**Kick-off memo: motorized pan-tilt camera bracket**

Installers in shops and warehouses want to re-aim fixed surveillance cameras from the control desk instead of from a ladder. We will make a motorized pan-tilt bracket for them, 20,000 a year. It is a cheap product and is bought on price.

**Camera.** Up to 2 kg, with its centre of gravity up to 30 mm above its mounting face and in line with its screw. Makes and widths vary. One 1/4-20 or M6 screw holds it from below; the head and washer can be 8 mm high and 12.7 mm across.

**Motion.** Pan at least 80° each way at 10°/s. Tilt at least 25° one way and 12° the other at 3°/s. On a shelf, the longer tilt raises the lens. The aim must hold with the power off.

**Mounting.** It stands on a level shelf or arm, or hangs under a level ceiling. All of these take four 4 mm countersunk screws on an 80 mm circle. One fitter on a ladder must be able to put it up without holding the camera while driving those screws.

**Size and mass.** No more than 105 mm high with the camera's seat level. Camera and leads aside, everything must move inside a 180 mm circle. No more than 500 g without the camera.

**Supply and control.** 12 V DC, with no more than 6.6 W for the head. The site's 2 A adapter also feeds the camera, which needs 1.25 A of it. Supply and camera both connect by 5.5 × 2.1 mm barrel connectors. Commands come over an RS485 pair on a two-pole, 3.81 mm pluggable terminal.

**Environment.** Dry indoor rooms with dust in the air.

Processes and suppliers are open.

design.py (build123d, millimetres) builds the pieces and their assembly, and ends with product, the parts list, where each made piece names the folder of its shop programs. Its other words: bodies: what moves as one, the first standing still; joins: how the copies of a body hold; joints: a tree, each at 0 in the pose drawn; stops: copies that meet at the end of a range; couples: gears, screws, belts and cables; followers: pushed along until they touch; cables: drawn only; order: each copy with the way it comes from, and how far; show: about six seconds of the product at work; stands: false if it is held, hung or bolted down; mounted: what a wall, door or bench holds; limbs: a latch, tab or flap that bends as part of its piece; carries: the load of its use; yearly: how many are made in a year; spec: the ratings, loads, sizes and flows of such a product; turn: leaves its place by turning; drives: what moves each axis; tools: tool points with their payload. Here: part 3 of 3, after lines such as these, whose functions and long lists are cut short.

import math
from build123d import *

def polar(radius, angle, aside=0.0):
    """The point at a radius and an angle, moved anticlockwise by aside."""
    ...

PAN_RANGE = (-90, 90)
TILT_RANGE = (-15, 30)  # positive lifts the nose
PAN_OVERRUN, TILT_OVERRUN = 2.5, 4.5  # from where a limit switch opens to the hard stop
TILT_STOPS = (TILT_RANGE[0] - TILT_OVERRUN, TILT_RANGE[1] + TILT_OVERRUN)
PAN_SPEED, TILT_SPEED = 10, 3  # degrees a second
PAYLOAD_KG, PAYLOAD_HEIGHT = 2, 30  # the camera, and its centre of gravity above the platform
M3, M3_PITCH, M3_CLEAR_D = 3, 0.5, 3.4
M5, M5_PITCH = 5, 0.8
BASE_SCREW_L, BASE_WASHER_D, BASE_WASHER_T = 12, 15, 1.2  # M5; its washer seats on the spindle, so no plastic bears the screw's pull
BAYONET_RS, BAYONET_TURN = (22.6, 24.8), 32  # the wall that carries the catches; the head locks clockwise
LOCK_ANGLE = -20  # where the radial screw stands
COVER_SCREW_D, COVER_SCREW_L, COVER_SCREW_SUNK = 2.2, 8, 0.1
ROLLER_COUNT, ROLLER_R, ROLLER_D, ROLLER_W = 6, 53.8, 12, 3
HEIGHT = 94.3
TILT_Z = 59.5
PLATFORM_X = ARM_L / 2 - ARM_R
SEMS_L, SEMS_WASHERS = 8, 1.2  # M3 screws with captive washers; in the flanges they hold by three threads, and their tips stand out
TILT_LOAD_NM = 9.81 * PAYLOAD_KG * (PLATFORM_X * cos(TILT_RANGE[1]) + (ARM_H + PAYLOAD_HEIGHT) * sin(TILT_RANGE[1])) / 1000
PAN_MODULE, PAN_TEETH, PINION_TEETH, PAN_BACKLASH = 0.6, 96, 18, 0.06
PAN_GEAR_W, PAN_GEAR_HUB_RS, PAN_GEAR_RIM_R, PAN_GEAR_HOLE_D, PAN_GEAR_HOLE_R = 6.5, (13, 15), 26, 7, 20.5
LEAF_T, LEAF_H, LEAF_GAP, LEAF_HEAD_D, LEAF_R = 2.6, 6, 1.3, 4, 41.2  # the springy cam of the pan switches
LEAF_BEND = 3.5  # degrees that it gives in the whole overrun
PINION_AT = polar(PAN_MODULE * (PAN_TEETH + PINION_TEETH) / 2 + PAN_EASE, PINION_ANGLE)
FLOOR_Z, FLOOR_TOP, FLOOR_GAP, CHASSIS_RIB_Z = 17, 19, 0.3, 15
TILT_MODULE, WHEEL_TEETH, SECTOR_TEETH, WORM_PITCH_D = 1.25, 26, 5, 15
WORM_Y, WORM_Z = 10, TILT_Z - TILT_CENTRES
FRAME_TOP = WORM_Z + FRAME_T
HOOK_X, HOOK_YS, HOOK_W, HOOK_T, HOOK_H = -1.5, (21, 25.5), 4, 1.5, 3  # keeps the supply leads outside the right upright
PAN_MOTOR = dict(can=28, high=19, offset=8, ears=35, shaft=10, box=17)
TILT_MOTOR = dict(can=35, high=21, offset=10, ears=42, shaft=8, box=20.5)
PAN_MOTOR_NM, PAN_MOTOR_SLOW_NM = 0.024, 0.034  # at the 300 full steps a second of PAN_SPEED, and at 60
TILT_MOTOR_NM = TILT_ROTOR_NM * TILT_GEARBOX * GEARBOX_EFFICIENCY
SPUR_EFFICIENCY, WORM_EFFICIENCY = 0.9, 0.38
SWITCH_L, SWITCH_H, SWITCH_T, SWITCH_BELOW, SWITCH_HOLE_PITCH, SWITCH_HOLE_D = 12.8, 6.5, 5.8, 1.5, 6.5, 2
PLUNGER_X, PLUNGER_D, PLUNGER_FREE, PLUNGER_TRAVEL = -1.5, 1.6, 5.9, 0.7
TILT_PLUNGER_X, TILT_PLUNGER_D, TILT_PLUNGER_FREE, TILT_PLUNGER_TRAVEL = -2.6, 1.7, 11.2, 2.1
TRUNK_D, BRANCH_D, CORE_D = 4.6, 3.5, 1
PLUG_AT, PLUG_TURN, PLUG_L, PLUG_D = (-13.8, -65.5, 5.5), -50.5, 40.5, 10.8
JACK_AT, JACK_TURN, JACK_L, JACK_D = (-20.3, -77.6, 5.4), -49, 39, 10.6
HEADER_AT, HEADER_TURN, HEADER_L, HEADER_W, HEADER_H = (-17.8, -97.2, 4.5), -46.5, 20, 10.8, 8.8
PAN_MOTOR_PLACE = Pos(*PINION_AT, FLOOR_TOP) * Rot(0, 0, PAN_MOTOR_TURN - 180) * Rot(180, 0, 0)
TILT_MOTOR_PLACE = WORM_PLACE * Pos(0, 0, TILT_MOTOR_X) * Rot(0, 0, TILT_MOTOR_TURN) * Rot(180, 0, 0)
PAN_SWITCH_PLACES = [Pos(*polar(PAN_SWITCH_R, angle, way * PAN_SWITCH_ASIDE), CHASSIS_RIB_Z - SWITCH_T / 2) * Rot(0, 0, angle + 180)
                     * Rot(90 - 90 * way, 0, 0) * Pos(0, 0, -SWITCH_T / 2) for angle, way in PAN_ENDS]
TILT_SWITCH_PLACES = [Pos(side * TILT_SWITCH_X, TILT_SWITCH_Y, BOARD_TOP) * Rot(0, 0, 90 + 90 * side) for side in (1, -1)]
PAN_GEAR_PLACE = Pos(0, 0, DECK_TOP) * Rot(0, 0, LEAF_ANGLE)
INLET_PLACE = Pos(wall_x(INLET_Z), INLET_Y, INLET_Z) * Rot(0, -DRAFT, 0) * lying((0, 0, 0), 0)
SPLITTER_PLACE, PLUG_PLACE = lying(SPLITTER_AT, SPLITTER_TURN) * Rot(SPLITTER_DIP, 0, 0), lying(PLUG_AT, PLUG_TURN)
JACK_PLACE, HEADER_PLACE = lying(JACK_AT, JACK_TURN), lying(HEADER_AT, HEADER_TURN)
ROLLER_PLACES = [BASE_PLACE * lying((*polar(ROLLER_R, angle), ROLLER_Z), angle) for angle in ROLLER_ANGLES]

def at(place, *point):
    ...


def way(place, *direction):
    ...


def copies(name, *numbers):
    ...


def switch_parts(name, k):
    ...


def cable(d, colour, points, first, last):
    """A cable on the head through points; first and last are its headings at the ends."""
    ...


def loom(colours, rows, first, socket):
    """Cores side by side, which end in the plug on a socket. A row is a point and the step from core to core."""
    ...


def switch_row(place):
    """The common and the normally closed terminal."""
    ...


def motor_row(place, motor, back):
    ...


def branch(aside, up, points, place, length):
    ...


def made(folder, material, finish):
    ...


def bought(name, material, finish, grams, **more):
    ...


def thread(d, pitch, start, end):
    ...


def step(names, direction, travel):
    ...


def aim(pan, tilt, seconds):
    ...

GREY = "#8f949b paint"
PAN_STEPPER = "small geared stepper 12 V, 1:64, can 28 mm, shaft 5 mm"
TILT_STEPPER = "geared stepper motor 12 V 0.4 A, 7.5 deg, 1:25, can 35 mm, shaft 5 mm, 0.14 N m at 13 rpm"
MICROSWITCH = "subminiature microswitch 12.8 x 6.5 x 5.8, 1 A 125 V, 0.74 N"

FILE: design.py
LONG_MICROSWITCH = "sealed long-stroke microswitch 13.3 x 7 x 5.3, 0.1 A 125 V, 0.75 N, PCB"
BARREL_PLUG = "moulded DC barrel plug 5.5 x 2.1, 12 V 2 A, on the pigtail"
CONTROL_SOCKET = "moulded terminal header, 2 poles 3.81 mm, on the pigtail"
SEMS = bought("pan head screw M3x8 with captive washers", "stainless steel 304", "stainless steel", 0.9, threads=thread(M3, M3_PITCH, 0, SEMS_WASHERS - SEMS_L))
MOTOR_COLOURS = ("blue", "pink", "yellow", "orange", "red")
PAN_LIMITS, TILT_LIMITS = ("right limit", "left limit"), ("up limit", "down limit")
PLUNGERS = dict(zip(PAN_LIMITS + TILT_LIMITS, copies("Limit switch plunger", 1, 2) + copies("Tilt switch plunger", 1, 2)))
ABOVE, BELOW, LEFT, RIGHT, FRONT, REAR = (0, 0, 1), (0, 0, -1), (0, -1, 0), (0, 1, 0), (-1, 0, 0), (1, 0, 0)
ROLLERS = range(1, ROLLER_COUNT + 1)
LEAF_ROOT_R = PAN_GEAR_HUB_RS[1] + 1
PAN_RATIO = PAN_TEETH / PINION_TEETH
PAN_NM, PAN_SLOW_NM = (torque * PAN_RATIO * SPUR_EFFICIENCY for torque in (PAN_MOTOR_NM, PAN_MOTOR_SLOW_NM))
TILT_NM = TILT_MOTOR_NM * WHEEL_TEETH * WORM_EFFICIENCY
SUPPLY_PLUG_WAY = [(0, 0, 6), (0, 12, 0), (36, 0, 0), (0, -12.6, 0), (0, 0, -11), (5, 0, 0), (0, 0, -15.5), (0, -0.6, 0), (30, 0, 0)]  # out by the right flank and the inlet

product = {
    "name": "Motorized pan-tilt camera bracket",
    "yearly": 20000,
    "pieces": {
        "Base": made("base", "ABS", GREY),
        "Mounting plate": made("mounting_plate", "ABS", "grey plastic"),
        "Roller": made("roller", "acetal (POM)", "white plastic"),
        "Pan gear": made("pan_gear", "acetal (POM)", "white plastic"),
        "Spindle": made("spindle", "aluminium 6061-T6", "aluminium"),
        "Housing": made("housing", "ABS", GREY),
        "Chassis": made("chassis", "PA6-GF30", "black plastic"),
        "Left cover": made("left_cover", "ABS", GREY),
        "Right cover": made("right_cover", "ABS", GREY),
        "Pan pinion": made("pan_pinion", "sintered bronze", "bronze"),
        "Worm housing": made("worm_housing", "PA6-GF30", "black plastic"),
        "Worm": made("worm", "brass C360", "brass"),
        "Decoder board": made("decoder_board", "FR4", "green"),
        "Tilt shaft": made("tilt_shaft", "aluminium 6061-T6", "aluminium"),
        "Tilt sector": made("tilt_sector", "acetal (POM)", "white plastic"),
        "Left arm": made("left_arm", "ABS", GREY),
        "Right arm": made("right_arm", "ABS", GREY),
        "Pivot cap": made("pivot_cap", "PC", "#26262a plastic"),
        "Platform": made("platform", "aluminium 5052-H32", GREY),
        "Lock screw": {"bought": "TAPPING 2.2x16", "finish": "stainless steel"},
        "Base screw": bought("pan head screw M5x12 with captive wide washer and locking patch", "zinc steel", "zinc steel", 4.8,
                             threads=thread(M5, M5_PITCH, 0, BASE_WASHER_T - BASE_SCREW_L)),
        "Motor screw": bought("flange head tapping screw 2.9x6.5", "zinc steel", "zinc steel", 0.6, threads=thread(2.9, -1.1, 0, -6.5)),
        "Chassis screw": {"bought": "TAPPING 2.9x9.5"},
        "Switch screw": {"bought": "TAPPING 1.7x9.5"},
        "Cover screw": bought("countersunk tapping screw for plastics 2.2x8", "stainless steel 304", "stainless steel", 0.25,
                              threads=thread(COVER_SCREW_D, -0.8, -COVER_SCREW_D / 2, -COVER_SCREW_L)),
        "Arm screw": SEMS,
        "Platform screw": SEMS,
        "Circlip": bought("shaft circlip DIN 471 10 x 1, groove 9.6 x 1.1", "spring steel", "blackened spring steel", 0.43),
        "Pan bearing inner ring": {"bought": "BEARING 6800"},
        "Pan bearing outer ring": {"bought": "BEARING 6800"},
        "Far bearing inner ring": {"bought": "BEARING 686"},
        "Far bearing outer ring": {"bought": "BEARING 686"},
        "Near bearing inner ring": {"bought": "BEARING 688"},
        "Near bearing outer ring": {"bought": "BEARING 688"},
        "Tilt bush": bought("flanged plain bush 10 x 12 x 7, flange 18, plastic", "filled pa6 with solid lubricant", "dark grey plastic", 0.56),
        "Pan motor": bought(PAN_STEPPER, "zinc steel", "zinc steel", 38),
        "Pan motor wire cover": bought(PAN_STEPPER, "abs", "blue plastic", 1),
        "Pan motor shaft": bought(PAN_STEPPER, "steel", "steel", 2),
        "Tilt motor": bought(TILT_STEPPER, "zinc steel", "zinc steel", 62),
        "Tilt motor wire cover": bought(TILT_STEPPER, "abs", "blue plastic", 1),
        "Tilt motor shaft": bought(TILT_STEPPER, "steel", "steel", 2),
        "Limit switch": bought(MICROSWITCH, "pbt", "black plastic", 0.45),
        "Limit switch terminals": bought(MICROSWITCH, "brass", "silver-plated", 0.066),
        "Limit switch plunger": bought(MICROSWITCH, "pbt", "red plastic", 0.01),
        "Tilt switch": bought(LONG_MICROSWITCH, "pbt", "black plastic", 0.65),
        "Tilt switch terminals": bought(LONG_MICROSWITCH, "brass", "silver-plated", 0.03),
        "Tilt switch plunger": bought(LONG_MICROSWITCH, "pbt", "white plastic", 0.01),
        "Supply socket": bought("JST XH header, 4 poles, 3 A", "pa6", "white plastic", 0.4),
        "Supply plug": bought("JST XH plug, 4 poles, 3 A", "pa6", "white plastic", 0.4),
        "Motor socket": bought("JST XH header, 5 poles, 3 A", "pa6", "white plastic", 0.5),
        "Motor plug": bought("JST XH plug, 5 poles, 3 A", "pa6", "white plastic", 0.5),
        "Limit socket": bought("JST XH header, 2 poles, 3 A", "pa6", "white plastic", 0.2),
        "Limit plug": bought("JST XH plug, 2 poles, 3 A", "pa6", "white plastic", 0.2),
        "Strain relief": bought("strain relief bushing, hole 12 x 10.8, round cord 5", "pa6", "black plastic", 1.5),
        "Splitter": bought("moulded three-way cable splitter, on the pigtail", "pvc", "black plastic", 8),
        "Camera plug": bought(BARREL_PLUG, "pvc", "black plastic", 2.8),
        "Camera plug sleeve": bought(BARREL_PLUG, "brass", "chrome", 1),
        "Camera plug tip": bought(BARREL_PLUG, "pbt", "black plastic", 0.05),
        "Barrel socket": bought("moulded DC barrel socket 5.5 x 2.1, 12 V 2 A, on the pigtail", "pvc", "black plastic", 4),
        "Control socket": bought(CONTROL_SOCKET, "pvc", "black plastic", 2.5),
        "Control socket header": bought(CONTROL_SOCKET, "pa6", "#8fc79a plastic", 0.5),
        "Control socket contacts": bought(CONTROL_SOCKET, "brass", "tin", 0.04),
        "Terminal plug": bought("pluggable screw terminal plug, 2 poles 3.81 mm", "pa6", "#8fc79a plastic", 1.6),
        "Cable flag": bought("self-adhesive cable flag tag 12.5 x 36", "pet", "#c4c8d0 plastic", 0.15),
    },
    "bodies": {
        "base": ["Base-1", "Mounting plate-1", "Lock screw-1", "Pan gear-1", "Spindle-1", "Circlip-1", "Base screw-1", *copies("Pan bearing inner ring", 1, 2)],
        "head": ["Housing-1", "Chassis-1", "Left cover-1", "Right cover-1", *copies("Cover screw", *range(1, 9)), *copies("Tilt bush", 1, 2),
                 *copies("Pan bearing outer ring", 1, 2), "Pan motor-1", "Pan motor wire cover-1", "Worm housing-1", "Far bearing outer ring-1",
                 "Near bearing outer ring-1", "Tilt motor-1", "Tilt motor wire cover-1", *copies("Motor screw", 1, 2, 3, 4),
                 *copies("Chassis screw", *range(1, 12)), *[c for name in ("Limit switch", "Limit switch terminals", "Tilt switch", "Tilt switch terminals") for c in copies(name, 1, 2)],
                 *copies("Switch screw", 1, 2), "Decoder board-1", "Supply socket-1", "Supply plug-1",
                 *[c for name in ("Motor socket", "Motor plug", "Limit socket", "Limit plug") for c in copies(name, 1, 2)], "Strain relief-1",
                 "Splitter-1", "Camera plug-1", "Camera plug sleeve-1", "Camera plug tip-1", "Barrel socket-1", "Control socket-1",
                 "Control socket header-1", "Control socket contacts-1", "Terminal plug-1", "Cable flag-1"],
        "cradle": ["Tilt shaft-1", "Tilt sector-1", "Left arm-1", "Right arm-1", "Platform-1", *copies("Arm screw", 1, 2),
                   *copies("Pivot cap", 1, 2), *copies("Platform screw", 1, 2, 3, 4)],
        "pinion": ["Pan motor shaft-1", "Pan pinion-1"],
        "worm": ["Worm-1", "Tilt motor shaft-1", "Far bearing inner ring-1", "Near bearing inner ring-1"],
        **{f"roller {k}": [f"Roller-{k}"] for k in ROLLERS},
        **{f"{name} plunger": [plunger] for name, plunger in PLUNGERS.items()},
    },
    "joins": [
        ["Pan pinion-1", "Pan motor shaft-1", "glue"],
        *[[hub, "Tilt shaft-1", "press"] for hub in ("Tilt sector-1", "Left arm-1", "Right arm-1")],
        *[[bush, "Worm housing-1", "press"] for bush in copies("Tilt bush", 1, 2)],
        *[[ring, "Chassis-1", "press"] for ring in copies("Pan bearing outer ring", 1, 2)],
        ["Circlip-1", "Spindle-1", "snap"], ["Strain relief-1", "Housing-1", "snap"],
        ["Pivot cap-1", "Left arm-1", "glue"], ["Pivot cap-2", "Right arm-1", "glue"],
        *[[part, "Decoder board-1", "solder"] for part in ["Supply socket-1", *copies("Motor socket", 1, 2), *copies("Limit socket", 1, 2), *copies("Tilt switch terminals", 1, 2)]],
        # The plugs are held by their contacts' springs and a small ramp, and pull out by hand
        ["Supply plug-1", "Supply socket-1", "press"], ["Terminal plug-1", "Control socket header-1", "press"],
        *[[f"{kind} plug-{k}", f"{kind} socket-{k}", "press"] for kind in ("Motor", "Limit") for k in (1, 2)],
    ],

    "joints": [  # the ranges of pan and tilt end where the limit switches open; the hard stops lie an overrun further
        {"name": "pan", "type": "hinge", "on": "base", "moves": "head", "at": [0, 0, FLOOR_Z], "axis": [0, 0, 1], "range": list(PAN_RANGE)},
        {"name": "tilt", "type": "hinge", "on": "head", "moves": "cradle", "at": [0, 0, TILT_Z], "axis": [0, 1, 0], "range": list(TILT_RANGE)},
        {"name": "pan rotor", "type": "hinge", "on": "head", "moves": "pinion", "at": [*PINION_AT, FLOOR_TOP], "axis": [0, 0, 1]},
        {"name": "tilt rotor", "type": "hinge", "on": "head", "moves": "worm", "at": [0, WORM_Y, WORM_Z], "axis": [1, 0, 0]},
        *[{"name": f"roller {k}", "type": "hinge", "on": "base", "moves": f"roller {k}", "at": at(place, 0, 0, 0), "axis": way(place, 0, 0, 1)}
          for k, place in zip(ROLLERS, ROLLER_PLACES)],
        *[{"name": name, "type": "slide", "on": "head", "moves": f"{name} plunger", "at": at(place, PLUNGER_X, PLUNGER_FREE, SWITCH_T / 2), "axis": way(place, 0, -1, 0),
           "range": [0, PLUNGER_TRAVEL]} for name, place in zip(PAN_LIMITS, PAN_SWITCH_PLACES)],
        *[{"name": name, "type": "slide", "on": "head", "moves": f"{name} plunger", "at": at(place, TILT_PLUNGER_X, 0, TILT_PLUNGER_FREE), "axis": list(BELOW),
           "range": [0, TILT_PLUNGER_TRAVEL]} for name, place in zip(TILT_LIMITS, TILT_SWITCH_PLACES)],
    ],
    "limbs": [{"name": "leaf", "of": "Pan gear-1", "box": [[LEAF_ROOT_R, -LEAF_HEAD_D / 2 - 0.2, 0], [LEAF_R + LEAF_HEAD_D, LEAF_HEAD_D / 2 + 0.2, PAN_GEAR_W + 1]],
               "at": at(PAN_GEAR_PLACE, LEAF_ROOT_R, 0, PAN_GEAR_W / 2), "axis": [0, 0, 1], "range": [-LEAF_BEND, LEAF_BEND]}],
    "stops": [{"joint": "pan", "at": end + side * PAN_OVERRUN, "between": ["Chassis-1", "Base-1"]} for side, end in zip((-1, 1), PAN_RANGE)]
             + [{"joint": "tilt", "at": stop, "between": pair} for stop, pair in zip(TILT_STOPS, (["Tilt sector-1", "Worm housing-1"], ["Left arm-1", "Housing-1"]))],
    "couples": [
        {"follows": "pan rotor", "drive": "pan", "ratio": PAN_RATIO, "between": ["Pan pinion-1", "Pan gear-1"]},
        {"follows": "tilt rotor", "drive": "tilt", "ratio": WHEEL_TEETH, "between": ["Worm-1", "Tilt sector-1"]},
    ],
    "followers": [{"joint": name, "between": [plunger, "leaf" if name in PAN_LIMITS else "Tilt sector-1"], "toward": -1} for name, plunger in PLUNGERS.items()],
    "drives": [  # rated at these speeds; the pan motor gives its peak only at a crawl
        {"joint": "pan", "by": ["Pan motor-1", "Pan motor shaft-1"], "rated": round(PAN_NM, 2), "peak": round(PAN_SLOW_NM, 2), "speed": PAN_SPEED},
        {"joint": "tilt", "by": ["Tilt motor-1", "Tilt motor shaft-1"], "rated": round(TILT_NM, 2), "peak": round(TILT_NM, 2), "speed": TILT_SPEED},
    ],
    "tools": [{"on": "Platform-1", "at": [PLATFORM_X, 0, HEIGHT], "payload_kg": PAYLOAD_KG}],
    # Rails: 12 V, 2 A comes from an adapter to the barrel socket. The splitter passes it on to the camera plug, and 0.55 A of it
    #   goes down the trunk to J1, then through fuse F1 (0.75 A) and diode D1 to both motors. U1 makes 5 V, 30 mA for the logic.
    # Pan motor, 0.12 A: five leads to J2. Tilt motor, 0.4 A: five leads to J3. U4 has eight low-side switches, one for each coil;
    #   four at a time bear 0.33 A each, and a coil takes 0.2 A at most. All are off at rest.
    # RS485 A and B: terminal plug, trunk, J1, transceiver U2, controller U3.
    # Pan limit switches: two leads each to J4 and J5. Tilt limit switches: SW1 and SW2 on the board. All four are inputs of U3
    #   and open at the end of travel; U3 also ends any move that outlasts the full travel. The head has no brake, encoder, fan or stop button.
    "cables": [
        cable(TRUNK_D, "black", [at(INLET_PLACE, 0, 0, -9), at(INLET_PLACE, 0, 0, 5), (58, 16, 28.3), (74, 3, 28.5), (92, -6.7, 28.5), (100, -12.8, 28), (106, -21.7, 27.5),
                                 (109, -31, 26.5), (110.6, -42, 24.7), at(SPLITTER_PLACE, 0, 0, 0)], (1, 0, 0), way(SPLITTER_PLACE, 0, 0, 1)),
        branch(-2.2, -1.5, [(101.3, -96.6, 2.5), (92, -107.7, 2), (81.2, -117, 2), (69.3, -123, 2), (61, -124.6, 2), (52, -124.4, 2), (43.6, -122, 2), (29.4, -112.3, 2.2),
                            (20, -104.5, 3.8)], PLUG_PLACE, PLUG_L),
        branch(0, 1.9, [(101.5, -99.4, 5.8), (91.6, -110.4, 5.5), (80, -120.8, 5.6), (66.4, -128.3, 5.8), (55.3, -131.9, 5.8), (45.6, -132.6, 5.8), (37, -131.5, 5.8),
                        (25, -126, 5.5), (14.8, -118.5, 5.5)], JACK_PLACE, JACK_L),
        branch(2.2, -1.5, [(105, -98.7, 2.5), (96.2, -109.7, 2), (83.5, -121.7, 2), (69, -130.5, 2), (54, -134.6, 2), (45, -135, 2), (35.8, -133.3, 2),
                           (19.7, -127.4, 2.5), (5, -119.2, 4)], HEADER_PLACE, HEADER_L),
        *loom(("white", "yellow", "black", "red"), [(at(INLET_PLACE, 0, 0, -9), (0, 1.05, 0)), ((24.5, 22.8, 30), (0, 1.05, 0)), ((20.5, 23.2, 36.5), (0, 1.05, 0)),
              ((14.5, 23, 39.8), (0, 1.05, 0)), ((HOOK_X, 23, FRAME_TOP + HOOK_H / 2), (0, 1.05, 0)), ((-7.5, 23, 42), (0, 1.05, 0)),
              ((-9.3, 23.2, 48), (0, 1.05, 0)), ((-10.8, 23.3, 55), (0, 1, 0.7)), ((-15.5, 23.3, 58.5), (-1.4, 0.6, 1.1))], FRONT, "supply"),
        *loom(MOTOR_COLOURS, [motor_row(PAN_MOTOR_PLACE, PAN_MOTOR, 6), ((-2.8, -21, 27.5), (-0.6, -1, 0)), ((-3.6, -24.3, 34), (-1.1, -0.3, 0)),
              ((-4.2, -24.3, 42), (-1.1, -0.3, 0)), ((-6.8, -24, 50.5), (-0.8, -0.9, 0)), ((-11.8, -21.3, 57), (0, -1.7, 0))], way(PAN_MOTOR_PLACE, 0, -1, 0), "pan motor"),
        *loom(MOTOR_COLOURS[::-1], [motor_row(TILT_MOTOR_PLACE, TILT_MOTOR, 6), ((19.5, -17, 58.5), (0, 1, 0.8)), ((14.5, -18, 58.5), (0, 2, 0.3))],
              way(TILT_MOTOR_PLACE, 0, -1, 0), "tilt motor"),
        *loom(("green", "black"), [switch_row(PAN_SWITCH_PLACES[0]), ((-38.5, 14.5, 11), (-5.5, 4, -2)), ((-33.8, 11.5, 16.5), (0, 1.2, 0)), ((-34, 11.5, 21), (0, 1.2, 0)),
              ((-34.5, 11.8, 42), (0, 1.2, 0)), ((-34.5, 12.3, 52), (0, 1.8, 0)), ((-31, 12.5, 56.5), (0, 2.3, 0))], way(PAN_SWITCH_PLACES[0], 0, -1, 0), "right limit"),
        *loom(("green", "black"), [switch_row(PAN_SWITCH_PLACES[1]), ((14, -38.5, 11), (4, -5.5, -2)), ((10.5, -33.5, 16.5), (1.2, 0, 0)), ((10.5, -33, 21), (1.2, 0, 0)),
              ((5, -28.8, 34), (1, 0, 0.7)), ((-6, -28, 39.3), (0, 0, 1.2)), ((-15, -26.8, 41), (0.5, 0, 1.1)), ((-20.5, -26.5, 47), (1.2, 0, 0)),
              ((-21, -25, 53), (1.6, 0, 0)), ((-21, -21, 56.5), (2.3, 0, 0))], way(PAN_SWITCH_PLACES[1], 0, -1, 0), "left limit"),
    ],
    "order": [
        {"group": "worm", "steps": [
            {"put": ["Worm-1"]},
            step(["Far bearing inner ring-1", "Far bearing outer ring-1"], FRONT, 10),
            step(["Near bearing inner ring-1", "Near bearing outer ring-1"], REAR, 10)]},
        {"group": "board", "steps": [
            {"put": ["Decoder board-1"]},
            step(["Supply socket-1", *copies("Motor socket", 1, 2), *copies("Limit socket", 1, 2)], ABOVE, 10),
            step(switch_parts("Tilt switch", 1), ABOVE, 10),
            step(switch_parts("Tilt switch", 2), ABOVE, 10)]},
        {"group": "works", "steps": [
            {"put": ["Chassis-1"]},
            step(["Pan bearing inner ring-1", "Pan bearing outer ring-1"], BELOW, 12),
            step(["Pan bearing inner ring-2", "Pan bearing outer ring-2"], ABOVE, 25),
            step("Spindle-1", BELOW, 20),
            step("Circlip-1", ABOVE, 20),
            step(["Pan motor-1", "Pan motor wire cover-1", "Pan motor shaft-1"], ABOVE, 35),
            step(copies("Motor screw", 1, 2), ABOVE, 30),
            step("Pan pinion-1", BELOW, 12),
            step("@worm", ABOVE, 20),
            step("Worm housing-1", ABOVE, 25),
            step(copies("Chassis screw", 1, 2, 3, 4), ABOVE, 45),
            step("@board", ABOVE, 35),
            step(copies("Chassis screw", 5, 6, 7), ABOVE, 40),
            step("Tilt sector-1", ABOVE, 30),
            step("Tilt shaft-1", LEFT, 70),
            step("Tilt bush-1", LEFT, 25),
            step("Tilt bush-2", RIGHT, 25),
            step(["Tilt motor-1", "Tilt motor wire cover-1", "Tilt motor shaft-1"], REAR, 32),
            step(copies("Motor screw", 3, 4), REAR, 35),
            step([*copies("Motor plug", 1, 2), *copies("Limit plug", 1, 2)], ABOVE, 25)]},  # the tilt drive can now be run on the bench
        {"group": "foot", "steps": [{"put": ["Base-1"]}, step("Pan gear-1", ABOVE, 15), step(copies("Roller", *ROLLERS), ABOVE, 15)]},
        {"put": ["Housing-1"]},
        step("@works", BELOW, 70),
        step(copies("Chassis screw", 8, 9, 10, 11), BELOW, 45),
        {"put": ["Supply plug-1"], "path": [list(move) for move in SUPPLY_PLUG_WAY]},  # with the finished pigtail on it; its leads are then laid under the hook
        step("Strain relief-1", REAR, 30),
        step(switch_parts("Limit switch", 1), BELOW, 15),
        step(switch_parts("Limit switch", 2), BELOW, 15),
        step(copies("Switch screw", 1, 2), BELOW, 20),
        step("@foot", BELOW, 20),
        step("Base screw-1", BELOW, 20),
        step("Left cover-1", LEFT, 45),
        step("Right cover-1", RIGHT, 45),
        step(copies("Cover screw", 1, 2, 3, 4), LEFT, 40),
        step(copies("Cover screw", 5, 6, 7, 8), RIGHT, 40),
        step("Left arm-1", LEFT, 35),
        step("Right arm-1", RIGHT, 35),
        step("Arm screw-1", LEFT, 35),
        step("Arm screw-2", RIGHT, 35),
        step("Platform-1", ABOVE, 15),
        step(copies("Platform screw", 1, 2), LEFT, 30),
        step(copies("Platform screw", 3, 4), RIGHT, 30),
        step("Pivot cap-1", LEFT, 25),
        step("Pivot cap-2", RIGHT, 25),
        {**step("Mounting plate-1", BELOW, 10), "turn": {"at": [0, 0, 0], "axis": [0, 0, 1], "angle": -BAYONET_TURN}},
        step("Lock screw-1", (*polar(1, LOCK_ANGLE), 0), 20),
        step("Splitter-1", ABOVE, 20),
        step(["Camera plug-1", "Camera plug sleeve-1", "Camera plug tip-1"], ABOVE, 20),
        step("Barrel socket-1", ABOVE, 20),
        step(["Control socket-1", "Control socket header-1", "Control socket contacts-1"], ABOVE, 20),
        step("Terminal plug-1", way(HEADER_PLACE, 0, 0, -1), 15),
        step("Cable flag-1", ABOVE, 20),
    ],
    "show": [
        aim(PAN_RANGE[0], TILT_RANGE[0], 1.5),
        aim(PAN_RANGE[1], 10, 2.5),
        aim(30, TILT_RANGE[1], 1.5),
        aim(0, 0, 1.5),
    ],
    "carries": [{"on": ["Platform-1"], "newtons": round(9.81 * PAYLOAD_KG)}],
    "stands": False,
    "mounted": ["Mounting plate-1"],
    "spec": {"grams": 415, "volts": 12, "watts": 6.6, "size": [None, None, HEIGHT], "loads": [{"joint": "tilt", "newton_metres": round(TILT_LOAD_NM, 2)}],
             "work": [{"drive": "tilt rotor", "by": "motor", "out": "tilt", "travel": TILT_RANGE[1] - TILT_RANGE[0], "newtons": round(1000 * TILT_LOAD_NM),
                       "rated": round(1000 * TILT_MOTOR_NM)}]},
}
